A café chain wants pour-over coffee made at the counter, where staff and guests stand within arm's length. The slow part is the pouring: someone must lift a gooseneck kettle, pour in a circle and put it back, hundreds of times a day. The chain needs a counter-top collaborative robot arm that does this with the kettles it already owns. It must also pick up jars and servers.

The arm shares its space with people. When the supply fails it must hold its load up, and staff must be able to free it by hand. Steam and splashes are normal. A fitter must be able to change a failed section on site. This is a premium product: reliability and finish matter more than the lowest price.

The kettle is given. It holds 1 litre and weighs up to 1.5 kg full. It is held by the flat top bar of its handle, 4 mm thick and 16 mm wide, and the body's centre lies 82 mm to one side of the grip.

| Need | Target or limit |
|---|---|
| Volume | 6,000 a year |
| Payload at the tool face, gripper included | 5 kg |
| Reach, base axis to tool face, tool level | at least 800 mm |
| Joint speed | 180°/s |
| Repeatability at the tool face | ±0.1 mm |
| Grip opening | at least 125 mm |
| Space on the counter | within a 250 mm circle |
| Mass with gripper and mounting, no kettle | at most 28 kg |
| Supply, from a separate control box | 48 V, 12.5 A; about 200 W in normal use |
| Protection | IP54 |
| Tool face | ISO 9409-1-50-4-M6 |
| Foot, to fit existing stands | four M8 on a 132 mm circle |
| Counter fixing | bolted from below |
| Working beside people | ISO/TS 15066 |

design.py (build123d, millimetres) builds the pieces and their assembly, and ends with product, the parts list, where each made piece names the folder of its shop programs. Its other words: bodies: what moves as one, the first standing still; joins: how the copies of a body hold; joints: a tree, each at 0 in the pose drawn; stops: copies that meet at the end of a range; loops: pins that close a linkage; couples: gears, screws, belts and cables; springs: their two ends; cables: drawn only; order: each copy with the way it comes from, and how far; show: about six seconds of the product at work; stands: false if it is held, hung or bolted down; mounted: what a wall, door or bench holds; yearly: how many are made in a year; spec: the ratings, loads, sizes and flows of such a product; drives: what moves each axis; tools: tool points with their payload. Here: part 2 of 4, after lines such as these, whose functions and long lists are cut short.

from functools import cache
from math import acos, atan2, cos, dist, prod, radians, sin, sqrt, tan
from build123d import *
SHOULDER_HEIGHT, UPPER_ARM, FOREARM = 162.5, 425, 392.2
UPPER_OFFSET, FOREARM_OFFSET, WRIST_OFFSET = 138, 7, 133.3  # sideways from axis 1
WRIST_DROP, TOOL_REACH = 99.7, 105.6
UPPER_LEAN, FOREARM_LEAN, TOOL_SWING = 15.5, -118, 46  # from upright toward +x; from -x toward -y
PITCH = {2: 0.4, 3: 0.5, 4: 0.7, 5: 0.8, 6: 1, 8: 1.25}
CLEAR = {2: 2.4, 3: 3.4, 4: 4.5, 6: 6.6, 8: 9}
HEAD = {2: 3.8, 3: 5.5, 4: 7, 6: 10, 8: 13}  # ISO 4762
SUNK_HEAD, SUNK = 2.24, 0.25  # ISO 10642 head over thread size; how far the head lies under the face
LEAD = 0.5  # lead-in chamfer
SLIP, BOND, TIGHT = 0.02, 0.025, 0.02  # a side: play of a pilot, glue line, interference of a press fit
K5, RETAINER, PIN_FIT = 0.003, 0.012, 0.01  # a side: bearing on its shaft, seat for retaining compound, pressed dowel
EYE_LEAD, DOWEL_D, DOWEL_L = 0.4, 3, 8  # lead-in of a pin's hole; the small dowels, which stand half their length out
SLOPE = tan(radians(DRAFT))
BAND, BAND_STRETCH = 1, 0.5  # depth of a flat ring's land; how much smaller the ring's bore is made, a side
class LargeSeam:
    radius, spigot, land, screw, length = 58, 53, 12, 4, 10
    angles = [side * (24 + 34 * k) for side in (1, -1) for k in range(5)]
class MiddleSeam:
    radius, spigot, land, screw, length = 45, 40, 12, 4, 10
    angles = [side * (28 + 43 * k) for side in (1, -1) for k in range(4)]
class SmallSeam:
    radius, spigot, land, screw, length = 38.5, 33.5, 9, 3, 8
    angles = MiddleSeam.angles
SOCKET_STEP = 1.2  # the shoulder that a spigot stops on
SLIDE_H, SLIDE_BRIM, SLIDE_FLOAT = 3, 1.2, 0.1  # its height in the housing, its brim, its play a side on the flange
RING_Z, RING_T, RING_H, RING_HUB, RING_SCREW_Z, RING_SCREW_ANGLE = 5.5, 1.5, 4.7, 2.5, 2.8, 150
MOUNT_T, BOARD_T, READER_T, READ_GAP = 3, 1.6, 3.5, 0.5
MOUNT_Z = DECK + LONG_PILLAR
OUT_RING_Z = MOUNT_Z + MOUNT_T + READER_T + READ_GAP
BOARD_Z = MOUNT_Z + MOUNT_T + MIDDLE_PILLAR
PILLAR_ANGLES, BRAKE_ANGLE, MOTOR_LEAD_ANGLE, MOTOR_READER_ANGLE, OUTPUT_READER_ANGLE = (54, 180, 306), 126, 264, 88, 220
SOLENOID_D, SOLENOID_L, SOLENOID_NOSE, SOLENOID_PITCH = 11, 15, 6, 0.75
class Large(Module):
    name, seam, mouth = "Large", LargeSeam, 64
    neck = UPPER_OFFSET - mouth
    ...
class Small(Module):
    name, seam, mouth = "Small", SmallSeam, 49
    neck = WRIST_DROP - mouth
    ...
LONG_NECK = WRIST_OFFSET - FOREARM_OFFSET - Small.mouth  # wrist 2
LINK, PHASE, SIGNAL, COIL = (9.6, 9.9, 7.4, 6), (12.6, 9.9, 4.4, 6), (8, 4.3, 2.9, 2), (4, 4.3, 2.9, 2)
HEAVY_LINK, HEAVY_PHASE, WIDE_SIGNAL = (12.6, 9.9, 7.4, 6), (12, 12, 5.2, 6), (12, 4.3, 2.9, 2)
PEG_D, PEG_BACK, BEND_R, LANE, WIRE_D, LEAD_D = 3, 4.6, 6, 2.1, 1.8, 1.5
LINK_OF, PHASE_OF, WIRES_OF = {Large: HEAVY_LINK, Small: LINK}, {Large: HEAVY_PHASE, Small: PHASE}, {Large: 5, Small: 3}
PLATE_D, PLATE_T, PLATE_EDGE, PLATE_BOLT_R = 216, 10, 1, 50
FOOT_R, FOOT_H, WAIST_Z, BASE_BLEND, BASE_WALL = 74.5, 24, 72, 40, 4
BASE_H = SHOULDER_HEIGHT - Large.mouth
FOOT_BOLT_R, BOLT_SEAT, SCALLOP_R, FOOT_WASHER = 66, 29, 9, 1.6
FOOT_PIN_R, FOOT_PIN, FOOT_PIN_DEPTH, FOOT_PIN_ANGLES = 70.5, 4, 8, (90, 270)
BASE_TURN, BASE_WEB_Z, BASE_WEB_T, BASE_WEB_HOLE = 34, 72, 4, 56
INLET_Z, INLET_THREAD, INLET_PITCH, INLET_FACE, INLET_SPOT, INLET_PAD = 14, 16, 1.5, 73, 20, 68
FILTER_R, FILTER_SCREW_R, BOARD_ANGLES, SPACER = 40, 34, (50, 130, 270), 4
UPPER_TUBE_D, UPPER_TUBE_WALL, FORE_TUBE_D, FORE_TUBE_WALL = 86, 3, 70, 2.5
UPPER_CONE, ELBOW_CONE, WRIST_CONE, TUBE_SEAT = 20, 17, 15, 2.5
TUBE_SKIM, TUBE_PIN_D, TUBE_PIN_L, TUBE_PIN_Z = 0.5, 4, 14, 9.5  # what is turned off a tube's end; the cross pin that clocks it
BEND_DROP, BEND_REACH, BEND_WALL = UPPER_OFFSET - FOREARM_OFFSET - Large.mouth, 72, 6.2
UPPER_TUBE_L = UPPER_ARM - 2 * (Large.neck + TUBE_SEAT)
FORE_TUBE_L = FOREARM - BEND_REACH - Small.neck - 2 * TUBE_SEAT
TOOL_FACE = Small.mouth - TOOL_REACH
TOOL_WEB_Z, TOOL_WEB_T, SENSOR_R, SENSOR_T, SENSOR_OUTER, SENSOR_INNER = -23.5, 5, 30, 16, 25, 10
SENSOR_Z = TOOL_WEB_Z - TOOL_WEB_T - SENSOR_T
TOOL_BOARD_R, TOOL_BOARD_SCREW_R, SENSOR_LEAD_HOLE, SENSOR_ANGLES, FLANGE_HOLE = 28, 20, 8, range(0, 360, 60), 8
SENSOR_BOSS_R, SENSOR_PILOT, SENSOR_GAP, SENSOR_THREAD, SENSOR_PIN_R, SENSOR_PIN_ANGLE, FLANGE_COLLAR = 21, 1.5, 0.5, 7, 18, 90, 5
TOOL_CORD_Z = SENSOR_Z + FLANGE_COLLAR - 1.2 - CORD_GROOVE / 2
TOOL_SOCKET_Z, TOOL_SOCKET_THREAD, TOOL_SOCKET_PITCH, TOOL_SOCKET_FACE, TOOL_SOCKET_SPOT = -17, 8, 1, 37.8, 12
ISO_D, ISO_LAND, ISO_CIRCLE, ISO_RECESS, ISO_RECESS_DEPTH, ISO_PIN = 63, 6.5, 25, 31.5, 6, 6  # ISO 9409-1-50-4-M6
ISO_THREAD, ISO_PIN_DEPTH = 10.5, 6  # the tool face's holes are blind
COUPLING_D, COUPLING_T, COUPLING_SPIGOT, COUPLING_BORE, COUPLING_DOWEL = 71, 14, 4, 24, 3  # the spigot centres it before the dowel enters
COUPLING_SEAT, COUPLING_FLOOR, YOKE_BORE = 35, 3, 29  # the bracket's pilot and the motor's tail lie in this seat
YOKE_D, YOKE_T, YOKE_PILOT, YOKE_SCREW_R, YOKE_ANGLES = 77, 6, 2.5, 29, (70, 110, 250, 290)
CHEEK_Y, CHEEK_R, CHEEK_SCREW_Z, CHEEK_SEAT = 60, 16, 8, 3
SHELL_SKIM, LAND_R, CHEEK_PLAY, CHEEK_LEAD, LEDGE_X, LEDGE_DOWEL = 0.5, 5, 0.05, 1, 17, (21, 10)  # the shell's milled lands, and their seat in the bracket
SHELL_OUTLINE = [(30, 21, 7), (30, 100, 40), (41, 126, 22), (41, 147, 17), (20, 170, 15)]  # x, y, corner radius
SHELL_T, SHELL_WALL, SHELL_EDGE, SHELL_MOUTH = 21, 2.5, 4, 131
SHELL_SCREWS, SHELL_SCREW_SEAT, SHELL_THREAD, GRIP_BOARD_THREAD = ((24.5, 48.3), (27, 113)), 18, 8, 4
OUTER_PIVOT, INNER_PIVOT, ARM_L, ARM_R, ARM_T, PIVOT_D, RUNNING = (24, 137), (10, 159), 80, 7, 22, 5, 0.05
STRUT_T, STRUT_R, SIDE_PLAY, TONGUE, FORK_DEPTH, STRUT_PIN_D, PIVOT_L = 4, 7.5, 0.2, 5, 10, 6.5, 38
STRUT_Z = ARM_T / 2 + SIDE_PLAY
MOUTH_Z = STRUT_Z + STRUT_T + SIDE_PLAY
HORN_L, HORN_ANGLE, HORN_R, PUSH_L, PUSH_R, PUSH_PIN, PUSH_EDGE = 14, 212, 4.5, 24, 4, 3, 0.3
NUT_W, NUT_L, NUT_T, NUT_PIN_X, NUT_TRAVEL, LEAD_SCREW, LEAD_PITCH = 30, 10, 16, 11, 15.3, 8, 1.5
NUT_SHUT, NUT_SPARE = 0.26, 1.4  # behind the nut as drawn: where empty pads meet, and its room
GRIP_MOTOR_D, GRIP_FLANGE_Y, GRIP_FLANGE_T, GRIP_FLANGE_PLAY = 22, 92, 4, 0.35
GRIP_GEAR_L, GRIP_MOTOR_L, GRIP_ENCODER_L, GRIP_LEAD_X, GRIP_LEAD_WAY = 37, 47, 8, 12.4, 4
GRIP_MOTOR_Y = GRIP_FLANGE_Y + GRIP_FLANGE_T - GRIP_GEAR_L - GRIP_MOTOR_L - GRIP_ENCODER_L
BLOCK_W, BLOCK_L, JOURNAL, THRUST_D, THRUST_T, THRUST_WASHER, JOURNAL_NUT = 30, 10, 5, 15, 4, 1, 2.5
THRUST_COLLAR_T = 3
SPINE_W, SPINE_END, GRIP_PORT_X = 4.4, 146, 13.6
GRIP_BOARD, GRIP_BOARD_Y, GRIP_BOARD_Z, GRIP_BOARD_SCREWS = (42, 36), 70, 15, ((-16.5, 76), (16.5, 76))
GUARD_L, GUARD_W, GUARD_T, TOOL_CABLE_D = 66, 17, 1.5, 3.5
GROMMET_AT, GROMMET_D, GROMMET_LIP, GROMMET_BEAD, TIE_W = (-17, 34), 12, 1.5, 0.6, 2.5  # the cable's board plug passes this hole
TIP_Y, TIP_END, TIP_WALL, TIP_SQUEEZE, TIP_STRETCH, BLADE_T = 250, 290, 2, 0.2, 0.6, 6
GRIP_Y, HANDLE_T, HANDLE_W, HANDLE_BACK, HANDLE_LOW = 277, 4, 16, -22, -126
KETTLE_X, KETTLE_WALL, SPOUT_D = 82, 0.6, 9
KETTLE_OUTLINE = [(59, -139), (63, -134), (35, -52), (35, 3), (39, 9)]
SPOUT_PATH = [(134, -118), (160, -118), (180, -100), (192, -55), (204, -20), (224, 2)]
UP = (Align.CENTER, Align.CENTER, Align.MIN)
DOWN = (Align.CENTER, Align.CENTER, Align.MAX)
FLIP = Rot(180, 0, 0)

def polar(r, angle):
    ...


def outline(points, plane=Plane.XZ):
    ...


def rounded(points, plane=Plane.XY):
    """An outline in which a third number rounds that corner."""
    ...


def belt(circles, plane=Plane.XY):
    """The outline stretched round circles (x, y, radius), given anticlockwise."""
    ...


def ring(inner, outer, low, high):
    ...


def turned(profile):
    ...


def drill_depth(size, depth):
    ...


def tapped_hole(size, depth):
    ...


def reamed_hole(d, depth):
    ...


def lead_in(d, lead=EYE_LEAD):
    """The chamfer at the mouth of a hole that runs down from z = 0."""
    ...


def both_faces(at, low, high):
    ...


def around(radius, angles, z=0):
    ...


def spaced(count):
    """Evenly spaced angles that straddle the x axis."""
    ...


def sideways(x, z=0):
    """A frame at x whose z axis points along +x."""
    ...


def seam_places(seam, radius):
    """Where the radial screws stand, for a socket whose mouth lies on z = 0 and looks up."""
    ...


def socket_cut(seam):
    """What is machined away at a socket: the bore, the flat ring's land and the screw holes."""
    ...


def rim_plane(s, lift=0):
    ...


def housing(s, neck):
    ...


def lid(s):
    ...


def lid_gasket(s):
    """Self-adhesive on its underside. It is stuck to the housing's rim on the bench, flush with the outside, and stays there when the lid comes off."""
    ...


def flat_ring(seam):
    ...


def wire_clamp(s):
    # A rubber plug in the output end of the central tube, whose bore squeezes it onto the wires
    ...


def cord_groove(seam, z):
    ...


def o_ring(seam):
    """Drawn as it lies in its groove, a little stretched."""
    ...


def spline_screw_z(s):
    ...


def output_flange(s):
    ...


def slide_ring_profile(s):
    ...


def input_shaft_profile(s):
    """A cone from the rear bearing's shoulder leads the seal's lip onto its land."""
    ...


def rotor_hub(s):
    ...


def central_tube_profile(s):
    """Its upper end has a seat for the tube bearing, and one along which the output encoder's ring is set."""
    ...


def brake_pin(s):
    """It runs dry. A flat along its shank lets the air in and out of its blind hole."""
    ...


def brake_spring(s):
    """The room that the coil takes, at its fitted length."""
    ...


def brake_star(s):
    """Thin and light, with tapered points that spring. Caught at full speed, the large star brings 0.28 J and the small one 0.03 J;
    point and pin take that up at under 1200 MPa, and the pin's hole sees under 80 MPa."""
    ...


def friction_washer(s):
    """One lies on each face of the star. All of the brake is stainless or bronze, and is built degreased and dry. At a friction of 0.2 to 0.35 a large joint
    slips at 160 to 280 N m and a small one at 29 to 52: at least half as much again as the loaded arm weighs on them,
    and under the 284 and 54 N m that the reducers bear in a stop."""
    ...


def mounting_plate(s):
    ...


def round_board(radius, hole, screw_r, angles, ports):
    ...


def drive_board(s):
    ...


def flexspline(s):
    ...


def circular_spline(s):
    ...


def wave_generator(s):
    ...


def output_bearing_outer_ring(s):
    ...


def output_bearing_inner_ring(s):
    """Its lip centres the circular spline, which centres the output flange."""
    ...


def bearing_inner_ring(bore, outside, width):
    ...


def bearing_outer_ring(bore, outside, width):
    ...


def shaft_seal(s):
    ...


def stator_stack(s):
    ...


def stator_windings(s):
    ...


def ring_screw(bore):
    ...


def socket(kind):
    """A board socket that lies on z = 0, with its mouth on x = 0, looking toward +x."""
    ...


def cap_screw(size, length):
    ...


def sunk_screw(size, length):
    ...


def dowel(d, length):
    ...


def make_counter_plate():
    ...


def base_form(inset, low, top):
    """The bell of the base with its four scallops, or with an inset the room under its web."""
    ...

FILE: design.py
def base_casting(stock=0, top_stock=0):
    bore, web_top = LargeSeam.spigot - SOCKET_STEP, BASE_WEB_Z + BASE_WEB_T
    with BuildPart() as room:
        add(base_form(BASE_WALL, -stock, BASE_WEB_Z))
        with Locations(*around(FOOT_BOLT_R, spaced(4), -4)):
            Cone(7.5, 7.5 + BOLT_SEAT * SLOPE, BOLT_SEAT + 2, align=UP, mode=Mode.SUBTRACT)
        for angle, face, half in ((0, INLET_PAD, 11), *[(angle, FOOT_PIN_R - 4, 3) for angle in FOOT_PIN_ANGLES]):  # ribs for the connector and the dowels
            ends = [outline(ring(face - z * SLOPE / 2, FOOT_R, -half - z * SLOPE / 2, half + z * SLOPE / 2), Plane.XY.rotated((0, 0, angle)).offset(z)) for z in (-4, WAIST_Z)]
            loft(ends, ruled=True, mode=Mode.SUBTRACT)
    with BuildPart() as part:
        add(base_form(0, -stock, BASE_H + top_stock))
        add(room.part, mode=Mode.SUBTRACT)
        revolve(outline([(0, BASE_WEB_Z), (BASE_WEB_HOLE / 2, BASE_WEB_Z), (BASE_WEB_HOLE / 2 + 0.4, web_top), (bore - 0.4, web_top, 1),
                         (bore + 0.4, BASE_H + 1), (0, BASE_H + 1)]), Axis.Z, mode=Mode.SUBTRACT)
    return part.part


def make_base():
    with BuildPart() as part:
        add(base_casting())
        with Locations((0, 0, BASE_H)):
            add(socket_cut(LargeSeam), mode=Mode.SUBTRACT)
        with Locations(*around(FOOT_BOLT_R, spaced(4), BOLT_SEAT)):
            Hole(CLEAR[8] / 2, BOLT_SEAT)
        with Locations(*[p * FLIP for p in around(FOOT_PIN_R, FOOT_PIN_ANGLES)]):
            add(reamed_hole(FOOT_PIN + RUNNING, FOOT_PIN_DEPTH), mode=Mode.SUBTRACT)
        with Locations(*[FLIP * p for p in around(FILTER_SCREW_R, BOARD_ANGLES, -BASE_WEB_Z)]):
            Hole(1.5, BASE_WEB_T)
        with Locations(sideways(INLET_FACE, INLET_Z)):
            Cylinder(INLET_SPOT / 2, 5, align=UP, mode=Mode.SUBTRACT)
            Hole(INLET_THREAD / 2, 8)
    return part.part


def make_filter_board():
    return round_board(FILTER_R, 0, FILTER_SCREW_R, BOARD_ANGLES, FILTER_PORTS)


def panel_connector(thread, reach, across, nose):
    with BuildPart() as part:
        with BuildSketch():
            RegularPolygon(across / 2, 6)
        extrude(amount=2.5)
        Cylinder(thread / 2, reach, align=DOWN)
        Cylinder(nose / 2, nose, align=UP)
    return part.part


def make_base_connector():
    with BuildPart() as part:
        add(panel_connector(INLET_THREAD, 8, INLET_SPOT - 0.5, 12))
        with Locations((0, 0, 12)):
            Hole(4.8, 8)
        with Locations(*around(2.5, spaced(4), 4)):
            Cylinder(0.75, 6, align=UP)
    return part.part


# ---- Links
def collar_profile(seam, tube_d, cone):
    """The flared end of a link tube: its spigot goes into a socket, and the tube's turned end is bonded and pinned in its bore."""
    spigot, seat, low = seam.spigot - SLIP, tube_d / 2 - TUBE_SKIM + 0.1, 0.3 - seam.land
    bore = min(seam.spigot - 2 * seam.screw, tube_d / 2 - 2)
    return [(bore, low, LEAD), (spigot, low, LEAD), (spigot, 0), (seam.radius - 0.3, 0), (seam.radius - 0.3, cone / 4), (tube_d / 2 + 1.3, cone),
            (seat, cone, LEAD), (seat, TUBE_SEAT), (bore, TUBE_SEAT, LEAD)]


def collar_pin(seam, radius):
    """All four cross pins stand on the side of the arm that the shoulder's lid looks away from."""
    return Rot(0, 0, 180 * (seam is SmallSeam)) * sideways(radius, TUBE_PIN_Z)


def tube_pin_place(seam, tube_d, cone):
    """The pin is pressed flush with the low edge of its hole."""
    (wide, low), (narrow, high) = collar_profile(seam, tube_d, cone)[4:6]
    return collar_pin(seam, wide + (narrow - wide) * (TUBE_PIN_Z + TUBE_PIN_D / 2 - low) / (high - low) - TUBE_PIN_L)


def collar(seam, tube_d, cone):
    with BuildPart() as part:
        revolve(outline(collar_profile(seam, tube_d, cone)), Axis.Z)
        with Locations(*seam_places(seam, seam.spigot)):
            Hole(seam.screw / 2, 14)
        with Locations(collar_pin(seam, seam.radius)):
            Hole(TUBE_PIN_D / 2 - PIN_FIT, seam.radius / 2)
    return part.part


UPPER_COLLAR, ELBOW_COLLAR, WRIST_COLLAR = (LargeSeam, UPPER_TUBE_D, UPPER_CONE), (MiddleSeam, FORE_TUBE_D, ELBOW_CONE), (SmallSeam, FORE_TUBE_D, WRIST_CONE)
UPPER_TUBE, FORE_TUBE = (UPPER_TUBE_D, UPPER_TUBE_WALL, UPPER_TUBE_L, (UPPER_CONE, UPPER_CONE)), (FORE_TUBE_D, FORE_TUBE_WALL, FORE_TUBE_L, (ELBOW_CONE, WRIST_CONE))


def make_upper_arm_collar():
    return collar(*UPPER_COLLAR)


def make_elbow_collar():
    return collar(*ELBOW_COLLAR)


def make_wrist_collar():
    return collar(*WRIST_COLLAR)


def tube_profile(d, wall, length, cones):
    seat, (low, high) = d / 2 - TUBE_SKIM, [cone - TUBE_SEAT + 0.3 for cone in cones]
    return [(d / 2 - wall, 0, 0.3), (seat, 0, LEAD), (seat, low), (d / 2, low), (d / 2, length - high), (seat, length - high), (seat, length, LEAD), (d / 2 - wall, length, 0.3)]


def tube_holes(d, length):
    return [sideways(d / 2 - TUBE_SKIM, z) for z in (TUBE_PIN_Z - TUBE_SEAT, length - TUBE_PIN_Z + TUBE_SEAT)]


def link_tube(d, wall, length, cones):
    with BuildPart() as part:
        revolve(outline(tube_profile(d, wall, length, cones)), Axis.Z)
        with Locations(*tube_holes(d, length)):
            Hole((TUBE_PIN_D + RUNNING) / 2, 2 * wall)
    return part.part


def make_upper_arm_tube():
    return link_tube(*UPPER_TUBE)


def make_forearm_tube():
    return link_tube(*FORE_TUBE)


def bend_form(inset, past):
    """A quarter turn that narrows from the elbow's seam to the forearm's, and runs on past both mouths."""
    large, small = LargeSeam.radius, MiddleSeam.radius
    x, z = BEND_REACH - MiddleSeam.land, -LargeSeam.land
    sections = []
    for angle in range(0, 91, 15):
        c, n = polar(1, angle)
        inner, outer = [Vector(x - (x - side * large) * c, 0, z - (BEND_DROP + z - side * small) * n) for side in (1, -1)]
        across = inner - outer
        with BuildSketch(Plane((inner + outer) / 2, x_dir=across, z_dir=(across.Z, 0, -across.X))) as section:
            Circle(across.length / 2 - inset)
        sections.append(section.sketch)
    with BuildPart() as form:
        loft(sections)
        extrude(sections[0], amount=LargeSeam.land + past, dir=(0, 0, 1))
        extrude(sections[-1], amount=MiddleSeam.land + past, dir=(1, 0, 0))
    return form.part


def make_elbow_bend():
    with BuildPart() as part:
        add(bend_form(0, 0))
        add(bend_form(BEND_WALL, 1), mode=Mode.SUBTRACT)
        add(socket_cut(LargeSeam), mode=Mode.SUBTRACT)
        with Locations(sideways(BEND_REACH, -BEND_DROP)):
            add(socket_cut(MiddleSeam), mode=Mode.SUBTRACT)
    return part.part


# ---- Tool end
def tool_bracket_profile():
    seam, low, under = SmallSeam, SENSOR_Z + SENSOR_GAP, TOOL_WEB_Z - TOOL_WEB_T
    room, skirt = seam.spigot - SOCKET_STEP, seam.spigot + SLIDE_FLOAT
    return [(SENSOR_LEAD_HOLE / 2, under), (SENSOR_R, under), (SENSOR_R, under - 2, LEAD), (skirt, under - 2), (skirt, low, 0.8),
            (seam.radius, low, 0.3), (seam.radius, -seam.land), (seam.radius - BAND, -seam.land), (seam.radius - BAND, 0), (seam.spigot, 0, LEAD),
            (seam.spigot, -seam.land), (room, -seam.land), (room, TOOL_WEB_Z), (SENSOR_LEAD_HOLE / 2, TOOL_WEB_Z)]


def make_tool_bracket():
    with BuildPart() as part:
        revolve(outline(tool_bracket_profile()), Axis.Z)
        add(socket_cut(SmallSeam), mode=Mode.SUBTRACT)
        with Locations((0, 0, TOOL_WEB_Z)):
            with PolarLocations(SENSOR_OUTER, 6):
                CounterSinkHole(CLEAR[4] / 2, SUNK_HEAD * 2 + SUNK, TOOL_WEB_T, 90)
            with Locations(*around(TOOL_BOARD_SCREW_R, BOARD_ANGLES)):
                Hole(1.5, TOOL_WEB_T)
            with Locations(polar(SENSOR_OUTER, SENSOR_PIN_ANGLE)):
                Hole(DOWEL_D / 2 - PIN_FIT, TOOL_WEB_T)
        with Locations(sideways(TOOL_SOCKET_FACE, TOOL_SOCKET_Z)):
            Cylinder(TOOL_SOCKET_SPOT / 2, 2, align=UP, mode=Mode.SUBTRACT)
            Hole(TOOL_SOCKET_THREAD / 2, 6)
    return part.part


def make_tool_board():
    return round_board(TOOL_BOARD_R, SENSOR_LEAD_HOLE, TOOL_BOARD_SCREW_R, BOARD_ANGLES, TOOL_PORTS)


def make_force_sensor():
    boss, neck = SENSOR_BOSS_R - SLIP, SENSOR_PILOT + SENSOR_GAP
    with BuildPart() as part:
        revolve(outline([(0, 0), (boss, 0, 0.3), (boss, neck), (SENSOR_R - SLIP, neck), (SENSOR_R - SLIP, SENSOR_T, LEAD), (19, SENSOR_T), (19, SENSOR_T - 1), (0, SENSOR_T - 1)]), Axis.Z)
        for z, screws, pin in ((SENSOR_T, SENSOR_OUTER, SENSOR_OUTER), (0, SENSOR_INNER, SENSOR_PIN_R)):
            with Locations(*around(screws, SENSOR_ANGLES, z)):
                Cylinder(2, 2 * SENSOR_THREAD, mode=Mode.SUBTRACT)
            with Locations(*around(pin, [SENSOR_PIN_ANGLE], z)):
                Cylinder((DOWEL_D + RUNNING) / 2, DOWEL_L + 2, mode=Mode.SUBTRACT)
    return part.part


def tool_flange_profile():
    """Its back has a recess in which the sensor's boss is bedded in flange sealant, and a collar whose O-ring seals in the bracket's skirt without shunting the sensor."""
    floor, step, outside = TOOL_FACE + ISO_RECESS_DEPTH, TOOL_FACE + ISO_LAND, Small.radius
    collar, room, top, back = SmallSeam.spigot - 0.1, SENSOR_R + SENSOR_GAP, SENSOR_Z + FLANGE_COLLAR, SENSOR_Z + SENSOR_PILOT
    return [(FLANGE_HOLE / 2, floor), (ISO_RECESS / 2, floor), (ISO_RECESS / 2, TOOL_FACE, LEAD), (ISO_D / 2, TOOL_FACE, LEAD), (ISO_D / 2, step),
            (outside, step, 2), (outside, SENSOR_Z, 0.3), (collar, SENSOR_Z), (collar, top, 0.3), (room, top), (room, back),
            (SENSOR_BOSS_R, back, 0.3), (SENSOR_BOSS_R, SENSOR_Z), (FLANGE_HOLE / 2, SENSOR_Z)]


def make_tool_flange():
    with BuildPart() as part:
        revolve(outline(tool_flange_profile()), Axis.Z)
        revolve(cord_groove(SmallSeam, TOOL_CORD_Z), Axis.Z, mode=Mode.SUBTRACT)
        with Locations(*around(SENSOR_PIN_R, [SENSOR_PIN_ANGLE], SENSOR_Z)):
            add(reamed_hole(DOWEL_D - 2 * PIN_FIT, DOWEL_L / 2), mode=Mode.SUBTRACT)
        with Locations(Pos(ISO_CIRCLE, 0, TOOL_FACE) * FLIP):
            add(lead_in(ISO_PIN, LEAD), mode=Mode.SUBTRACT)
            add(reamed_hole(ISO_PIN, ISO_PIN_DEPTH), mode=Mode.SUBTRACT)
        with Locations(*around(ISO_CIRCLE, spaced(4), TOOL_FACE)):  # their floors keep water and long bolts from the sensor
            Cylinder(3, ISO_THREAD, align=UP, mode=Mode.SUBTRACT)
            Cylinder(3 - PITCH[6] / 2, drill_depth(6, ISO_THREAD), align=UP, mode=Mode.SUBTRACT)
        with Locations(Pos(0, 0, TOOL_FACE + ISO_RECESS_DEPTH) * FLIP):
            with PolarLocations(SENSOR_INNER, 6):
                CounterSinkHole(CLEAR[4] / 2, SUNK_HEAD * 2 + SUNK, SENSOR_Z - TOOL_FACE - ISO_RECESS_DEPTH, 90)
    return part.part


def make_tool_socket():
    return panel_connector(TOOL_SOCKET_THREAD, 6, TOOL_SOCKET_SPOT - 0.5, 7)


def make_tool_plug():
    """The angled M8 plug on the gripper's cable; x points toward the tool face."""
    with BuildPart() as part:
        with Locations((0, 0, 2.7)):
            Cylinder(5.5, 11, align=UP)
        fillet(part.edges().sort_by(Axis.Z)[-1], 1.5)
        with Locations(sideways(0, 8)):
            Cone(4, 3, 22, align=UP)
        Cylinder(3.5, 7, align=UP, mode=Mode.SUBTRACT)
    return part.part


# ---- Gripper
HORN = polar(HORN_L, HORN_ANGLE)
HORN_AT = (OUTER_PIVOT[0] + HORN[0], OUTER_PIVOT[1] + HORN[1])
NUT_Y = HORN_AT[1] - sqrt(PUSH_L ** 2 - (HORN_AT[0] - NUT_PIN_X) ** 2)
OUTER_KNUCKLE, INNER_KNUCKLE = [(x, y + ARM_L) for x, y in (OUTER_PIVOT, INNER_PIVOT)]
KNUCKLE = (INNER_PIVOT[0] - OUTER_PIVOT[0], INNER_PIVOT[1] - OUTER_PIVOT[1])
NUT_FORK, TONGUE_END = NUT_PIN_X - PUSH_R - 0.5, ARM_R + 1
SHELL_HALF, SHELL_BACK, _ = SHELL_OUTLINE[0]
BLADE_X = HANDLE_T / 2 + TIP_WALL - TIP_SQUEEZE
LAND_X, LAND_Y, SIDE_LAND_END, BACK_LAND_END = SHELL_HALF - SHELL_SKIM, SHELL_BACK + SHELL_SKIM, CHEEK_Y + CHEEK_R + 0.5, LEDGE_X - 0.5
CHEEK_X, LEDGE_Z, CHEEK_TOP = LAND_X + CHEEK_PLAY, LAND_Y - COUPLING_T, CHEEK_Y - COUPLING_T + CHEEK_R
# Pin holes: place, size, and half the thickness there
ARM_EYES = [(at, size, ARM_T / 2) for at, size in (((0, 0), PIVOT_D + RUNNING), ((0, ARM_L), PIVOT_D - 2 * PIN_FIT), (HORN, PUSH_PIN - 2 * PIN_FIT))]
FINGER_EYES = [((0, 0), PIVOT_D + RUNNING, TONGUE / 2), (KNUCKLE, STRUT_PIN_D + RUNNING, ARM_T / 2)]
BLOCK_Y = INNER_PIVOT[1]
JOURNAL_Y, JOURNAL_NUT_Y = BLOCK_Y - BLOCK_L / 2 - THRUST_T - THRUST_COLLAR_T, BLOCK_Y + BLOCK_L / 2 + THRUST_T
LEAD_SCREW_END = JOURNAL_NUT_Y + JOURNAL_NUT + 1


def gripper_coupling_profile():
    spigot, outside, bore = ISO_RECESS / 2 - RUNNING, COUPLING_D / 2, COUPLING_BORE / 2  # the spigot's play lets the dowel find its hole
    return [(bore, -COUPLING_SPIGOT), (spigot, -COUPLING_SPIGOT, LEAD), (spigot, 0), (outside, 0, 1.5), (outside, COUPLING_T, LEAD),
            (COUPLING_SEAT / 2, COUPLING_T, LEAD), (COUPLING_SEAT / 2, COUPLING_FLOOR), (bore, COUPLING_FLOOR)]


def make_gripper_coupling():
    with BuildPart() as part:
        revolve(outline(gripper_coupling_profile()), Axis.Z)
        with Locations(*around(ISO_CIRCLE, spaced(4), COUPLING_T)):
            CounterBoreHole(CLEAR[6] / 2, (HEAD[6] + 1) / 2, COUPLING_T / 2)
        with Locations((ISO_CIRCLE, 0, COUPLING_T)):
            Hole(ISO_PIN / 2 - PIN_FIT)
        with Locations(*around(YOKE_SCREW_R, YOKE_ANGLES, COUPLING_T)):
            Hole(2)
    return part.part


def bracket_casting(stock=0):
    """A disc with two cheeks, each with a ledge for the shell's back; it stands on the coupling at z = 0."""
    eye, pilot, bore = CHEEK_Y - COUPLING_T, COUPLING_SEAT / 2 - SLIP + stock / 3, YOKE_BORE / 2
    top = eye + CHEEK_R + 1
    with BuildPart() as cheeks:
        extrude(belt([(0, 0, CHEEK_R + 4), (0, eye, CHEEK_R)], Plane.YZ), amount=YOKE_D, both=True)
        gap = [(LEDGE_X - 1.6 * stock, YOKE_T - 1), (LEDGE_X - stock, LEDGE_Z + stock), (CHEEK_X - 2 * stock, LEDGE_Z + stock), (CHEEK_X - stock, top)]
        extrude(outline([*gap, *[(-x, z) for x, z in gap[::-1]]]), amount=YOKE_D, both=True, mode=Mode.SUBTRACT)
        with Locations((0, 0, YOKE_T)):
            Cylinder(YOKE_D, 40, align=DOWN)
    with BuildPart() as part:
        revolve(outline([(bore, -YOKE_PILOT), (pilot, -YOKE_PILOT, LEAD), (pilot + stock / 10, -stock), (YOKE_D / 2 + stock * SLOPE, -stock),
                         (YOKE_D / 2 - top * SLOPE, top), (bore + 3 * top * SLOPE, top)]), Axis.Z)
        add(cheeks.part, mode=Mode.INTERSECT)
    return part.part


def make_gripper_bracket():
    with BuildPart() as part:
        add(bracket_casting())
        lead = [(CHEEK_X, CHEEK_TOP - CHEEK_LEAD), (CHEEK_X + 2 * CHEEK_LEAD, CHEEK_TOP + CHEEK_LEAD)]
        extrude(outline([*lead, *[(-x, z) for x, z in lead[::-1]]]), amount=CHEEK_R, both=True, mode=Mode.SUBTRACT)
        with Locations(*ledge_dowels()):
            Cylinder(DOWEL_D / 2 - PIN_FIT, LEDGE_Z, align=UP, mode=Mode.SUBTRACT)
        with Locations(*around(YOKE_SCREW_R, YOKE_ANGLES, YOKE_T)):
            Hole(CLEAR[4] / 2, YOKE_T)
        with Locations(*cheek_screws()):
            Hole(CLEAR[4] / 2, 5)
            Cylinder((HEAD[4] + 1) / 2, 6, align=UP, mode=Mode.SUBTRACT)
    return part.part


def ledge_dowels():
    """One for each half of the shell, pressed flush with the disc's underside."""
    return [Pos(side * LEDGE_DOWEL[0], side * -LEDGE_DOWEL[1]) for side in (1, -1)]


def cheek_screws():
    return [Rot(0, 0, turn) * Pos(0, side * CHEEK_SCREW_Z) * sideways(SHELL_HALF + CHEEK_SEAT, CHEEK_Y - COUPLING_T) for turn in (0, 180) for side in (1, -1)]


def shell_form(inset):
    def section(z):
        shrink = inset + z * SLOPE * 2 / 3
        corners = [*SHELL_OUTLINE, *[(-x, y, r) for x, y, r in SHELL_OUTLINE[::-1]]]
        with BuildSketch(Plane.XY.offset(z)) as sketch:
            add(rounded(corners))
            if shrink:
                offset(amount=-shrink)
        return sketch.sketch

    with BuildPart() as form:
        loft([section(0), section(SHELL_T - inset)], ruled=True)
        fillet(form.edges().group_by(Axis.Z)[-1], SHELL_EDGE - inset)
    return form.part


def shell_rib(x0, x1, y0, y1, z):
    """A rib that stands on the shell's floor, with its crest at z."""
    grow = (SHELL_T - z) * SLOPE * 2 / 3
    with BuildPart() as rib:
        loft([outline(ring(x0 - g, x1 + g, y0 - g, y1 + g), Plane.XY.offset(h)) for g, h in ((0, z), (grow, SHELL_T))], ruled=True)
    return rib.part


def shell_mouth():
    """The opening in which the fingers swing."""
    return outline([(SHELL_MOUTH - 1, 0), (TIP_Y, 0), (TIP_Y, MOUTH_Z), (SHELL_MOUTH, MOUTH_Z)], Plane.YZ)


def motor_way():
    """The seat in the shell's back wall for the motor's tail, with a notch for its lead."""
    with BuildPart() as seat:
        with BuildSketch(Plane.XZ):
            Circle(GRIP_MOTOR_D / 2 + 0.15)
            SlotCenterToCenter(2 * GRIP_LEAD_X, GRIP_LEAD_WAY)
        extrude(amount=-SHELL_BACK - 2 * SHELL_WALL)
    return seat.part


def shell_casting():
    """Both halves come from one die, and part on z = 0."""
    back, front = GRIP_FLANGE_Y - GRIP_FLANGE_PLAY - 0.3, GRIP_FLANGE_Y + GRIP_FLANGE_T + GRIP_FLANGE_PLAY + 0.3
    stop = NUT_Y + NUT_L / 2 + NUT_TRAVEL + 0.15
    with BuildPart() as room:
        add(shell_form(SHELL_WALL))
        extrude(shell_mouth(), amount=50, both=True)
        add(shell_rib(-SHELL_HALF, SHELL_HALF, back - 3, back, 0), mode=Mode.SUBTRACT)  # the motor's flange lies between these two
        add(shell_rib(-SHELL_HALF, SHELL_HALF, front, NUT_Y - NUT_L / 2 - NUT_SPARE, 0), mode=Mode.SUBTRACT)
        add(shell_rib(-SPINE_W / 2, SPINE_W / 2, stop, SPINE_END, LEAD_SCREW / 2 + 0.5), mode=Mode.SUBTRACT)  # the open stop: a buttress,
        add(shell_rib(-1.5, 1.5, front + 1, stop + 1, NUT_T / 2 + 0.5), mode=Mode.SUBTRACT)  # tied back to the cross rib
        for side in (1, -1):
            add(shell_rib(side * 7 - 1.2, side * 7 + 1.2, front + 1, stop - 4, NUT_T / 2 + 0.15), mode=Mode.SUBTRACT)  # the nut's guides
            for x, y in (*SHELL_SCREWS, (SHELL_HALF - 4.5, CHEEK_Y)):  # for the screws of shell and bracket
                add(shell_rib(*sorted((side * (x - 3), side * (x + 15))), y - 3.6, y + 3.6, 0), mode=Mode.SUBTRACT)
            for x, y, z, r in ((*OUTER_PIVOT, STRUT_Z, 5), (*INNER_PIVOT, MOUTH_Z, 5), (*GRIP_BOARD_SCREWS[1], GRIP_BOARD_Z, 3)):
                with Locations((side * x, y, z)):
                    Cone(r, r + (SHELL_T - z) * SLOPE, SHELL_T - z, align=UP, mode=Mode.SUBTRACT)
        for d, y0, y1 in ((GRIP_MOTOR_D + 0.1, back - 5, back + 1), (LEAD_SCREW + 2, front - 1, NUT_Y)):
            with BuildSketch(Plane.XZ.offset(-y1)):
                Circle(d / 2)
            extrude(amount=y1 - y0)
        add(motor_way())
    with BuildPart() as part:
        add(shell_form(0))
        add(room.part, mode=Mode.SUBTRACT)
    return part.part


def shell_side_screws():
    return [Pos(0, CHEEK_Y) * Rot(0, 0, turn) * sideways(SHELL_HALF, CHEEK_SCREW_Z) for turn in (0, 180)]


def shell_dowel():
    return Pos(LEDGE_DOWEL[0], LAND_Y, LEDGE_DOWEL[1]) * Rot(90, 0, 0)


def shell_pivots():
    """The mouths of the blind holes for the outer and for the inner pivot pins."""
    return [[Pos(side * x, y, z) * FLIP for side in (1, -1)] for x, y, z in ((*OUTER_PIVOT, STRUT_Z), (*INNER_PIVOT, MOUTH_Z))]


def pivot_depth(mouth):
    return PIVOT_L / 2 + 0.2 - mouth.position.Z


def make_gripper_shell():
    pivot = PIVOT_D + 2 * RETAINER
    with BuildPart() as part:
        add(shell_casting())
        for mouths in shell_pivots():
            depth = pivot_depth(mouths[0])
            with Locations(*mouths):
                Cylinder(pivot / 2, depth, align=DOWN, mode=Mode.SUBTRACT)
                Cylinder(PIVOT_D / 2 - 0.1, depth + 0.5, align=DOWN, mode=Mode.SUBTRACT)
                add(lead_in(pivot), mode=Mode.SUBTRACT)
        for side in (1, -1):  # milled lands for the bracket's cheeks and ledges
            for x, y in ((LAND_X, SIDE_LAND_END + LAND_R), (BACK_LAND_END - LAND_R, LAND_Y)):
                extrude(rounded([(side * x, 0), (side * 40, 0), (side * 40, y), (side * x, y, LAND_R)]), amount=SHELL_T, both=True, mode=Mode.SUBTRACT)
        with Locations(shell_dowel()):
            Hole((DOWEL_D + 2 * RUNNING) / 2, SHELL_WALL + 0.5)
        with Locations(*[(x, y, SHELL_T) for x, y in SHELL_SCREWS]):
            CounterBoreHole(CLEAR[3] / 2, (HEAD[3] + 0.5) / 2, SHELL_T - SHELL_SCREW_SEAT)
        with Locations(*[Pos(-x, y) * FLIP for x, y in SHELL_SCREWS]):
            add(tapped_hole(3, SHELL_THREAD), mode=Mode.SUBTRACT)
        with Locations(*[Pos(x, y, GRIP_BOARD_Z) * FLIP for x, y in GRIP_BOARD_SCREWS]):
            add(tapped_hole(2, GRIP_BOARD_THREAD), mode=Mode.SUBTRACT)
        with Locations(*shell_side_screws()):
            Hole(2, 9)
    return part.part


def make_gripper_cable_shell():
    # The half that holds the board is drilled for the tool cable
    with BuildPart() as part:
        add(make_gripper_shell())
        with Locations((*GROMMET_AT, SHELL_T)):
            Hole(GROMMET_D / 2, SHELL_WALL + 1)
    return part.part


def make_gripper_grommet():
    """Its bead is pushed through from inside; its lip takes the cable's pull from the tie."""
    bore, groove, lip, low = TOOL_CABLE_D / 2, GROMMET_D / 2, GROMMET_D / 2 + GROMMET_LIP, -SHELL_WALL
    return turned([(bore, low - GROMMET_LIP), (lip, low - GROMMET_LIP, 1), (lip, low), (groove, low), (groove, 0), (groove + GROMMET_BEAD, 0),
                   (groove + GROMMET_BEAD, GROMMET_LIP, 1), (bore, GROMMET_LIP)])


def make_gripper_board():
    with BuildPart() as part:
        with BuildSketch():
            RectangleRounded(*GRIP_BOARD, 2)
            with Locations(*[(x, y - GRIP_BOARD_Y) for x, y in GRIP_BOARD_SCREWS]):
                Circle(1.1, mode=Mode.SUBTRACT)
        extrude(amount=BOARD_T)
    return part.part


def make_gripper_motor():
    """Encoder, motor and gear head, along z from the tool face. Its flange takes the torque only, and floats between two ribs;
    its tail lies in the shell's back wall, and reaches through the bracket into the coupling."""
    with BuildPart() as part:
        with Locations((0, 0, GRIP_MOTOR_Y)):
            Cylinder(GRIP_MOTOR_D / 2, GRIP_FLANGE_Y - GRIP_MOTOR_Y, align=UP)
            Box(GRIP_LEAD_X + 1.1, GRIP_LEAD_WAY, GRIP_ENCODER_L, align=(Align.MAX, Align.CENTER, Align.MIN))  # the lead's outlet
        with Locations((0, 0, GRIP_FLANGE_Y)):
            Box(GRIP_MOTOR_D + 8, 2 * (SHELL_T - SHELL_WALL - GRIP_FLANGE_PLAY), GRIP_FLANGE_T, align=UP)
        revolve(outline([(0, GRIP_FLANGE_Y - 8.05), (7.05, GRIP_FLANGE_Y - 8.05), (7.05, GRIP_FLANGE_Y + 0.05), (LEAD_SCREW / 2 + 0.03, GRIP_FLANGE_Y + 0.05),
                         (LEAD_SCREW / 2 + 0.03, LEAD_SCREW_END), (0, LEAD_SCREW_END)]), Axis.Z, mode=Mode.SUBTRACT)
    return part.part


def make_gripper_lead_screw():
    return turned([(0, GRIP_FLANGE_Y - 8), (7, GRIP_FLANGE_Y - 8), (7, GRIP_FLANGE_Y), (LEAD_SCREW / 2, GRIP_FLANGE_Y), (LEAD_SCREW / 2, JOURNAL_Y, 0.3),
                   (JOURNAL / 2, JOURNAL_Y), (JOURNAL / 2, LEAD_SCREW_END, LEAD), (0, LEAD_SCREW_END)])


def block_holes():
    return [(side * INNER_PIVOT[0], 0) for side in (1, -1)]

def make_thrust_block():
    """It hangs on the two inner pivot pins, between the struts, and takes the lead screw's thrust both ways through a needle bearing on each face."""
    with BuildPart() as part:
        Box(BLOCK_W, BLOCK_L, ARM_T)
        for at in block_holes():
            with Locations(at):
                Hole((PIVOT_D + RUNNING) / 2)
            with Locations(*both_faces(at, -ARM_T / 2, ARM_T / 2)):
                add(lead_in(PIVOT_D), mode=Mode.SUBTRACT)
        with Locations(Rot(90, 0, 0)):
            Hole(JOURNAL / 2 + 0.15)
    return part.part


def thrust_collar_profile():
    """It lies on the lead screw's narrow shoulder, and backs the whole face of the thin bearing washer that takes the grip's thrust."""
    bore, outside = JOURNAL / 2 + RUNNING, THRUST_D / 2
    return [(bore, 0), (outside, 0, 0.2), (outside, THRUST_COLLAR_T, 0.2), (bore, THRUST_COLLAR_T)]


def make_thrust_collar():
    return turned(thrust_collar_profile())


def make_journal_nut():
    with BuildPart() as part:
        with BuildSketch():
            RegularPolygon(4, 6, major_radius=False)
        extrude(amount=JOURNAL_NUT)
        revolve(outline([(JOURNAL / 2, 0), (4.62, 0, 0.55), (4.62, JOURNAL_NUT, 0.55), (JOURNAL / 2, JOURNAL_NUT)]), Axis.Z, mode=Mode.INTERSECT)
    return part.part


def strut_pin_profile():
    """Both struts are pressed up to its shoulders, which keep the finger's side play."""
    end, seat = STRUT_Z + STRUT_T, PIVOT_D / 2 + PIN_FIT
    half = [(STRUT_PIN_D / 2, STRUT_Z, 0.2), (seat, STRUT_Z), (seat, end, LEAD), (0, end)]
    return [*[(r, -z, *rest) for r, z, *rest in half[::-1]], *half]


def make_strut_pin():
    return turned(strut_pin_profile())


def make_gripper_nut():
    with BuildPart() as part:
        Box(NUT_W, NUT_L, NUT_T)
        with Locations(*around(NUT_FORK, (0, 180))):
            Box(NUT_W, NUT_L, TONGUE + SIDE_PLAY, align=(Align.MIN, Align.CENTER, Align.CENTER), mode=Mode.SUBTRACT)
        with Locations(*around(NUT_PIN_X, (0, 180))):
            Hole(PUSH_PIN / 2 - PIN_FIT)
        with Locations(*around(NUT_PIN_X, (0, 180), NUT_T / 2)):
            add(lead_in(PUSH_PIN), mode=Mode.SUBTRACT)
        with Locations(Rot(90, 0, 0)):
            Hole(LEAD_SCREW / 2)
    return part.part


def push_link_blank():
    """Its broken edges lead it into the forks; each ends on a land for the punch."""
    with BuildPart() as part:
        with BuildSketch():
            SlotCenterPoint((PUSH_L / 2, 0), (PUSH_L, 0), 2 * PUSH_R)
        extrude(amount=TONGUE / 2 - PUSH_EDGE)
        with BuildSketch(Plane.XY.offset(TONGUE / 2 - PUSH_EDGE)):
            SlotCenterPoint((PUSH_L / 2, 0), (PUSH_L, 0), 2 * (PUSH_R - PUSH_EDGE))
        extrude(amount=PUSH_EDGE, taper=45)
        mirror(about=Plane.XY)
    return part.part


def make_push_link():
    with BuildPart() as part:
        add(push_link_blank())
        for at in ((0, 0), (PUSH_L, 0)):
            with Locations(at):
                Hole((PUSH_PIN + RUNNING) / 2)
            with Locations(*both_faces(at, -TONGUE / 2, TONGUE / 2)):
                add(lead_in(PUSH_PIN), mode=Mode.SUBTRACT)
    return part.part


def arm_outline():
    with BuildSketch() as sketch:
        SlotCenterPoint((0, ARM_L / 2), (0, ARM_L), 2 * ARM_R)
        add(belt([(0, 0, ARM_R), (*HORN, HORN_R)]))
        fillet(sketch.vertices().sort_by_distance((-ARM_R, 3, 0))[0], 10)
    return sketch.sketch


def arm_forks():
    """The floors of the forks for finger and push link."""
    return around(ARM_L - FORK_DEPTH, [90]) + around(PIVOT_D, [HORN_ANGLE])


def make_drive_arm():
    with BuildPart() as part:
        extrude(arm_outline(), amount=ARM_T / 2, both=True)
        for at, size, half in ARM_EYES:
            with Locations(at):
                Hole(size / 2)
            with Locations(*both_faces(at, -half, half)):
                add(lead_in(size), mode=Mode.SUBTRACT)
        with Locations(*arm_forks()):
            Box(20, 30, TONGUE + SIDE_PLAY, align=(Align.MIN, Align.CENTER, Align.CENTER), mode=Mode.SUBTRACT)
    return part.part


def make_arm_guard():
    with BuildPart() as part:
        extrude(belt([(0, GUARD_W / 2, GUARD_W / 2), (0, GUARD_L - GUARD_W / 3, GUARD_W / 3)]), amount=GUARD_T, dir=(0, 0, 1))
    return part.part


def make_parallel_strut():
    with BuildPart() as part:
        extrude(belt([(0, 0, STRUT_R), (4, 16, 8), (3, ARM_L - 18, 8), (0, ARM_L, STRUT_R)]), amount=STRUT_T, dir=(0, 0, 1))
        for at, size, _ in ARM_EYES[:2]:
            with Locations(at):
                Hole(size / 2)
            with Locations(*both_faces(at, 0, STRUT_T)):
                add(lead_in(size), mode=Mode.SUBTRACT)
    return part.part


def finger_outline():
    """Origin on the outer knuckle."""
    face, root, end = BLADE_X - OUTER_KNUCKLE[0], TIP_Y - OUTER_KNUCKLE[1], TIP_END - TIP_WALL - OUTER_KNUCKLE[1]
    return rounded([(ARM_R, -ARM_R, ARM_R - 0.5), (ARM_R, KNUCKLE[1] - 4, 10), (face + BLADE_T, root - 4, 6.5), (face + BLADE_T, end, 2), (face, end, 2),
                    (face, KNUCKLE[1] - 3, 6), (-4, -ARM_R, ARM_R - 0.5)])


def make_finger():
    with BuildPart() as part:
        extrude(finger_outline(), amount=ARM_T / 2, both=True)
        with Locations(*[Rot(0, turn, 0) * Pos(0, TONGUE_END, TONGUE / 2) for turn in (0, 180)]):
            Box(50, 20, ARM_T, align=(Align.CENTER, Align.MAX, Align.MIN), mode=Mode.SUBTRACT)
        for side in (1, -1):  # the tongue's lead-in
            lead = [(-ARM_R + LEAD, side * TONGUE / 2), (-ARM_R - LEAD, side * TONGUE / 2), (-ARM_R - LEAD, side * (TONGUE / 2 - 2 * LEAD))]
            extrude(outline(lead, Plane.YZ), amount=2 * ARM_R, both=True, mode=Mode.SUBTRACT)
        for at, size, half in FINGER_EYES:
            with Locations(at):
                Hole(size / 2)
            with Locations(*both_faces(at, -half, half)):
                add(lead_in(size), mode=Mode.SUBTRACT)
    return part.part


def make_fingertip():
    """A rubber boot that is stretched over the finger's blade, and pulled off when worn; its mouth lies on z = 0."""
    length = TIP_END - TIP_Y
    with BuildPart() as part:
        Box(BLADE_T + 2 * TIP_WALL, ARM_T + 2 * TIP_WALL, length, align=UP)
        fillet(part.edges().filter_by_position(Axis.Z, 1, length), TIP_WALL)
        Box(BLADE_T - TIP_STRETCH, ARM_T - TIP_STRETCH, length - TIP_WALL, align=UP, mode=Mode.SUBTRACT)
    return part.part


def make_kettle():
    low, half = KETTLE_OUTLINE[0][1], HANDLE_T / 2
    with BuildPart() as part:
        with Locations((KETTLE_X, 0, 0)):
            add(turned([(0, low), *KETTLE_OUTLINE, (0, KETTLE_OUTLINE[-1][1])]), rotation=(0, 0, 90))
        handle = [(KETTLE_X, half), (HANDLE_BACK, half, 8), (HANDLE_BACK, HANDLE_LOW, 8), (KETTLE_X, HANDLE_LOW), (KETTLE_X, HANDLE_LOW + HANDLE_T),
                  (HANDLE_BACK + HANDLE_T, HANDLE_LOW + HANDLE_T, 4), (HANDLE_BACK + HANDLE_T, -half, 4), (KETTLE_X, -half)]
        extrude(rounded(handle, Plane.XZ), amount=HANDLE_W / 2, both=True)
        for d, mode in ((SPOUT_D, Mode.ADD), (SPOUT_D - 2 * KETTLE_WALL, Mode.SUBTRACT)):
            with BuildLine() as path:
                Spline(*[(x, 0, z) for x, z in SPOUT_PATH])
            with BuildSketch(Plane(path.line @ 0, z_dir=path.line % 0)):
                Circle(d / 2)
            sweep(path=path.line, mode=mode)
        with Locations((KETTLE_X, 0, KETTLE_WALL)):
            add(turned([(0, low), *[(r - KETTLE_WALL, z) for r, z in KETTLE_OUTLINE], (0, KETTLE_OUTLINE[-1][1])]), rotation=(0, 0, 90), mode=Mode.SUBTRACT)
    return part.part


# ---- The made pieces of the two joint sizes
def make_large_housing():
    return housing(Large, Large.neck)


def make_small_housing():
    return housing(Small, Small.neck)


def make_long_neck_housing():
    return housing(Small, LONG_NECK)


def make_large_lid():
    return lid(Large)


def make_small_lid():
    return lid(Small)


def make_large_lid_gasket():
    return lid_gasket(Large)


def make_small_lid_gasket():
    return lid_gasket(Small)


def make_large_output_flange():
    return output_flange(Large)


def make_small_output_flange():
    return output_flange(Small)


def make_large_slide_ring():
    return turned(slide_ring_profile(Large))


def make_small_slide_ring():
    return turned(slide_ring_profile(Small))


def make_large_input_shaft():
    return turned(input_shaft_profile(Large))


def make_small_input_shaft():
    return turned(input_shaft_profile(Small))


def make_large_rotor_hub():
    return rotor_hub(Large)


def make_small_rotor_hub():
    return rotor_hub(Small)


def make_large_central_tube():
    return turned(central_tube_profile(Large))


def make_small_central_tube():
    return turned(central_tube_profile(Small))


def make_large_brake_star():
    return brake_star(Large)


def make_small_brake_star():
    return brake_star(Small)


def make_large_friction_washer():
    return friction_washer(Large)


def make_small_friction_washer():
    return friction_washer(Small)


def make_large_brake_pin():
    return brake_pin(Large)


def make_small_brake_pin():
    return brake_pin(Small)


def make_large_brake_spring():
    return brake_spring(Large)


def make_small_brake_spring():
    return brake_spring(Small)


def make_large_mounting_plate():
    return mounting_plate(Large)


def make_small_mounting_plate():
    return mounting_plate(Small)


def make_large_drive_board():
    return drive_board(Large)


def make_small_drive_board():
    return drive_board(Small)


def make_large_wire_clamp():
    return wire_clamp(Large)


def make_small_wire_clamp():
    return wire_clamp(Small)


def make_large_flat_ring():
    return flat_ring(LargeSeam)


def make_middle_flat_ring():
    return flat_ring(MiddleSeam)


def make_small_flat_ring():
    return flat_ring(SmallSeam)


# ---- Where everything stands. A socket's frame lies on its mouth and looks out of it.
BASE = Pos(0, 0, PLATE_T) * Rot(0, 0, BASE_TURN)
BASE_SOCKET = BASE * Pos(0, 0, BASE_H)
AXIS_1 = Pos(0, 0, PLATE_T + SHOULDER_HEIGHT) * Rot(0, 0, -90)
AXIS_2 = AXIS_1 * sideways(UPPER_OFFSET) * Rot(0, 0, 180 - UPPER_LEAN)
AXIS_3 = AXIS_2 * Pos(UPPER_ARM, 0) * Rot(0, 0, 180)
ELBOW = AXIS_3 * Rot(0, 0, 180 + UPPER_LEAN - FOREARM_LEAN) * Pos(0, 0, -Large.mouth)
AXIS_4 = ELBOW * Pos(FOREARM, 0, -BEND_DROP) * Rot(0, 180, 0)
AXIS_5 = AXIS_4 * Rot(0, 0, -FOREARM_LEAN) * sideways(LONG_NECK + Small.mouth).inverse()
AXIS_6 = AXIS_5 * Rot(0, 0, 90 + TOOL_SWING) * sideways(WRIST_DROP).inverse()
TOOL = AXIS_6 * Pos(0, 0, -Small.mouth)
FACE = TOOL * Pos(0, 0, TOOL_FACE) * FLIP
HAND = FACE * Rot(90, 0, 0)
SIDES = {"upper": HAND, "lower": HAND * Rot(0, 180, 0)}
YOKE = FACE * Pos(0, 0, COUPLING_T)
KETTLE = FACE * Plane((0, 0, GRIP_Y), x_dir=(0, -1, 0), z_dir=(1, 0, 0)).location
UPPER_SOCKETS = [axis * sideways(Large.neck) for axis in (AXIS_2, AXIS_3)]
FORE_SOCKETS = [ELBOW * sideways(BEND_REACH, -BEND_DROP), AXIS_4 * sideways(Small.neck)]
FILTER = BASE * Pos(0, 0, BASE_WEB_Z - SPACER) * FLIP
TOOL_BOARD = TOOL * Pos(0, 0, TOOL_WEB_Z + SPACER)
HAND_BOARD = HAND * Pos(0, GRIP_BOARD_Y, -GRIP_BOARD_Z)
GROMMET = SIDES["lower"] * Pos(*GROMMET_AT, SHELL_T)
TIE = GROMMET * Pos(0, 0, -SHELL_WALL - GROMMET_LIP - TIE_W)
THRUST_FACES = [FACE * Pos(0, 0, BLOCK_Y) * turn * Pos(0, 0, BLOCK_L / 2) for turn in (FLIP, Pos())]
TUBE_PINS = [at * tube_pin_place(*end) for at, end in zip(UPPER_SOCKETS + FORE_SOCKETS, (UPPER_COLLAR, UPPER_COLLAR, ELBOW_COLLAR, WRIST_COLLAR))]
INLET = BASE * sideways(INLET_FACE, INLET_Z)
TOOL_SOCKET = TOOL * sideways(TOOL_SOCKET_FACE, TOOL_SOCKET_Z)
PUSH_LINK = Plane((NUT_PIN_X, NUT_Y, 0), x_dir=(HORN_AT[0] - NUT_PIN_X, HORN_AT[1] - NUT_Y, 0), z_dir=(0, 0, 1)).location


def port(kind, angle, end, side=0):
    """A socket on a board, placed by where its plug ends."""
    return kind, Rot(0, 0, angle) * Pos(end - kind[3], side, BOARD_T)


def drive_ports(s):
    edge = s.riser - BEND_R
    return {"tube": port(LINK_OF[s], 0, -BEND_R), "branch": port(LINK_OF[s], 0, s.riser - s.link_bend), "motor": port(PHASE_OF[s], MOTOR_LEAD_ANGLE, edge),
            "motor encoder": port(SIGNAL, MOTOR_READER_ANGLE, edge), "output encoder": port(SIGNAL, OUTPUT_READER_ANGLE, edge),
            "brake": port(COIL, BRAKE_ANGLE, s.pin_r - SOLENOID_D / 2 - 4)}


# The base joint's socket stands on the filter board's back, and is reached from above through the base's web.
FILTER_PORTS = {"tube": (HEAVY_LINK, Pos(-BEND_R - HEAVY_LINK[3], 0) * FLIP), "inlet": port(HEAVY_LINK, 0, FILTER_R + 4)}
TOOL_PORTS = {"tube": port(LINK, 0, -BEND_R), "socket": port(WIDE_SIGNAL, 0, 19), "sensor": port(SIGNAL, 90, -BEND_R)}
HAND_PORTS = {name: port(WIDE_SIGNAL, -90, GRIP_BOARD[1] / 2 + 1, side * GRIP_PORT_X) for name, side in (("tool", 1), ("motor", -1))}
# Each joint's angle from the controller's zero, at which the arm lies stretched out level
POSE = {"base": -90 - BASE_TURN, "shoulder": -90 - UPPER_LEAN, "elbow": UPPER_LEAN - FOREARM_LEAN, "wrist 1": -FOREARM_LEAN, "wrist 2": TOOL_SWING - 90, "wrist 3": 0}


class Joint:
    """A joint module in its place: its housing's frame and body, and the socket and body that its output is screwed to."""

    def __init__(self, number, name, size, frame, body, socket, output):
        self.number, self.name, self.s, self.frame, self.body, self.socket, self.output = number, name, size, frame, body, socket, output
        self.turning = socket * Pos(0, 0, size.mouth)
        self.carried = number <= 2  # at base and shoulder the output stands and the housing turns
        self.twist = -POSE[name] if self.carried else POSE[name]  # the wire clamp is pressed in at the joint's zero, with the wires untwisted
        self.clamp = frame * Rot(0, 0, self.twist) * Pos(0, 0, size.tube_end)
        self.stack = frame * Pos(0, 0, size.star)
        self.star = self.stack * Rot(0, 0, BRAKE_ANGLE + 30)
        self.rings = [self.stack * Rot(0, 0, RING_SCREW_ANGLE) * Pos(0, 0, z) for z in (RING_Z, OUT_RING_Z)]
        self.ring_screws = [at * ring_screw(bore - RETAINER) for at, bore in zip(self.rings, (size.hub_r, size.tube_seat_r))]
        self.board = self.stack * Pos(0, 0, BOARD_Z)
        self.brake = self.stack * Rot(0, 0, BRAKE_ANGLE) * Pos(size.pin_r, 0)
        self.heads = self.common("Motor read head") + self.common("Output read head")
        self.housing = {5: "Long neck housing-1", 6: "Small housing-2"}.get(number, self.own("housing"))

    def own(self, piece):
        return self.several(piece, 1)[0]

    def several(self, piece, count):
        return copies(f"{self.s.name} {piece}", count, (self.number - 1) % 3 * count)

    def common(self, piece, count=1):
        return copies(piece, count, (self.number - 1) * count)

    def pillars(self, z):
        return [self.stack * p for p in around(self.s.pillar_r, PILLAR_ANGLES, z)]

    def reader(self, angle, z):
        return self.stack * Rot(0, 0, angle) * Pos(self.s.reader_r, 0, MOUNT_Z + z)


def copies(piece, count, before=0):
    return [f"{piece}-{before + k + 1}" for k in range(count)]


JOINTS = [Joint(1, "base", Large, AXIS_1, "turret", BASE_SOCKET, "foot"),
          Joint(2, "shoulder", Large, AXIS_2, "upper arm", AXIS_1 * sideways(Large.neck), "turret"),
          Joint(3, "elbow", Large, AXIS_3, "upper arm", ELBOW, "forearm"),
          Joint(4, "wrist 1", Small, AXIS_4, "forearm", AXIS_5 * sideways(LONG_NECK), "first wrist link"),
          Joint(5, "wrist 2", Small, AXIS_5, "first wrist link", AXIS_6 * sideways(Small.neck), "second wrist link"),
          Joint(6, "wrist 3", Small, AXIS_6, "second wrist link", TOOL, "tool")]
LARGE, SMALL = JOINTS[:3], JOINTS[3:]
LARGE_SOCKETS = [JOINTS[0].socket, JOINTS[1].socket, *UPPER_SOCKETS, ELBOW]
SMALL_SOCKETS = [FORE_SOCKETS[1], *[j.socket for j in SMALL]]
SEAMS = [*[(LargeSeam, at) for at in LARGE_SOCKETS], (MiddleSeam, FORE_SOCKETS[0]), *[(SmallSeam, at) for at in SMALL_SOCKETS]]
BOARDS = {"Filter board-1": (FILTER, FILTER_PORTS), **{j.own("drive board"): (j.board, drive_ports(j.s)) for j in JOINTS},
          "Tool board-1": (TOOL_BOARD, TOOL_PORTS), "Gripper board-1": (HAND_BOARD, HAND_PORTS)}
PORTS = [(board, kind, frame * at) for board, (frame, ports) in BOARDS.items() for kind, at in ports.values()]
PORT_NAMES = {LINK: "Power and bus", PHASE: "Phase", SIGNAL: "Signal", COIL: "Coil", HEAVY_LINK: "Heavy power and bus", HEAVY_PHASE: "Heavy phase", WIDE_SIGNAL: "Wide signal"}
BOARD_POSTS = [frame * p for frame, r in ((FILTER, FILTER_SCREW_R), (TOOL_BOARD, TOOL_BOARD_SCREW_R)) for p in around(r, BOARD_ANGLES)]


def placed(piece, places):
    return [place * piece for place in places]


def in_housings(piece, joints, *heights):
    return placed(piece, [j.frame * Pos(0, 0, z) for j in joints for z in heights or [0]])


def on_outputs(piece, joints):
    return placed(piece, [j.turning for j in joints])


def on_fingers(piece, *places):
    return placed(piece, [side * place for side in SIDES.values() for place in places])


def on_ports(piece, kind):
    return placed(piece, [at for _, fitted, at in PORTS if fitted == kind])


def gear_screws(joints):
    s = joints[0].s
    return placed(cap_screw(s.gear_screw, s.gear_length), [j.frame * p * FLIP for j in joints for p in around(s.gear_circle, spaced(s.gear_screws), s.race_z)])


def flange_screws(joints):
    s = joints[0].s
    return placed(cap_screw(s.gear_screw, s.spline_length), [j.turning * p * FLIP for j in joints for p in around(s.spline_circle, spaced(s.gear_screws), spline_screw_z(s))])


def seam_screws(like):
    return placed(sunk_screw(like.screw, like.length), [at * p for seam, at in SEAMS if seam.screw == like.screw for p in seam_places(seam, seam.radius - BAND - SUNK)])


if __name__ == "__main__":
    assembly = Compound(children=[
        BASE * Pos(0, 0, -PLATE_T) * make_counter_plate(),  # Counter plate-1
        BASE * make_base(),  # Base-1
        *placed(turned(ring(4.2, 8, 0, FOOT_WASHER)), [BASE * p for p in around(FOOT_BOLT_R, spaced(4), BOLT_SEAT)]),  # Foot washer
        *placed(cap_screw(8, 40), [BASE * p for p in around(FOOT_BOLT_R, spaced(4), BOLT_SEAT + FOOT_WASHER)]),  # Foot bolt
        *placed(dowel(FOOT_PIN, 14), [BASE * p for p in around(FOOT_PIN_R, FOOT_PIN_ANGLES, -PLATE_T)]),  # Foot dowel
        INLET * make_base_connector(),  # Base connector-1
        FILTER * make_filter_board(),  # Filter board-1
        *in_housings(make_large_housing(), LARGE),  # Large housing
        *in_housings(make_small_housing(), SMALL[::2]),  # Small housing
        AXIS_5 * make_long_neck_housing(),  # Long neck housing-1
        *in_housings(make_large_lid(), LARGE),  # Large lid
        *placed(make_large_lid_gasket(), [j.frame * rim_plane(Large).location for j in LARGE]),  # Large lid gasket
        *on_outputs(make_large_output_flange(), LARGE),  # Large output flange
        *on_outputs(make_large_slide_ring(), LARGE),  # Large slide ring
        *in_housings(o_ring(LargeSeam), LARGE, Large.cord_z),  # Large O-ring
        *on_outputs(make_large_central_tube(), LARGE),  # Large central tube
        *on_outputs(circular_spline(Large), LARGE),  # Large circular spline
        *on_outputs(output_bearing_inner_ring(Large), LARGE),  # Large output bearing inner ring
        *flange_screws(LARGE),  # Large flange screw
        *in_housings(output_bearing_outer_ring(Large), LARGE),  # Large output bearing outer ring
        *in_housings(flexspline(Large), LARGE),  # Large flexspline
        *gear_screws(LARGE),  # Large gear screw
        *in_housings(wave_generator(Large), LARGE),  # Large wave generator
        *in_housings(make_large_input_shaft(), LARGE),  # Large input shaft
        *in_housings(bearing_inner_ring(*Large.bearing), LARGE, Large.rear_z, Large.front_z),  # Large input bearing inner ring
        *in_housings(bearing_outer_ring(*Large.bearing), LARGE, Large.rear_z, Large.front_z),  # Large input bearing outer ring
        *in_housings(shaft_seal(Large), LARGE),  # Large shaft seal
        *in_housings(stator_stack(Large), LARGE),  # Large motor stator
        *in_housings(stator_windings(Large), LARGE),  # Large motor windings
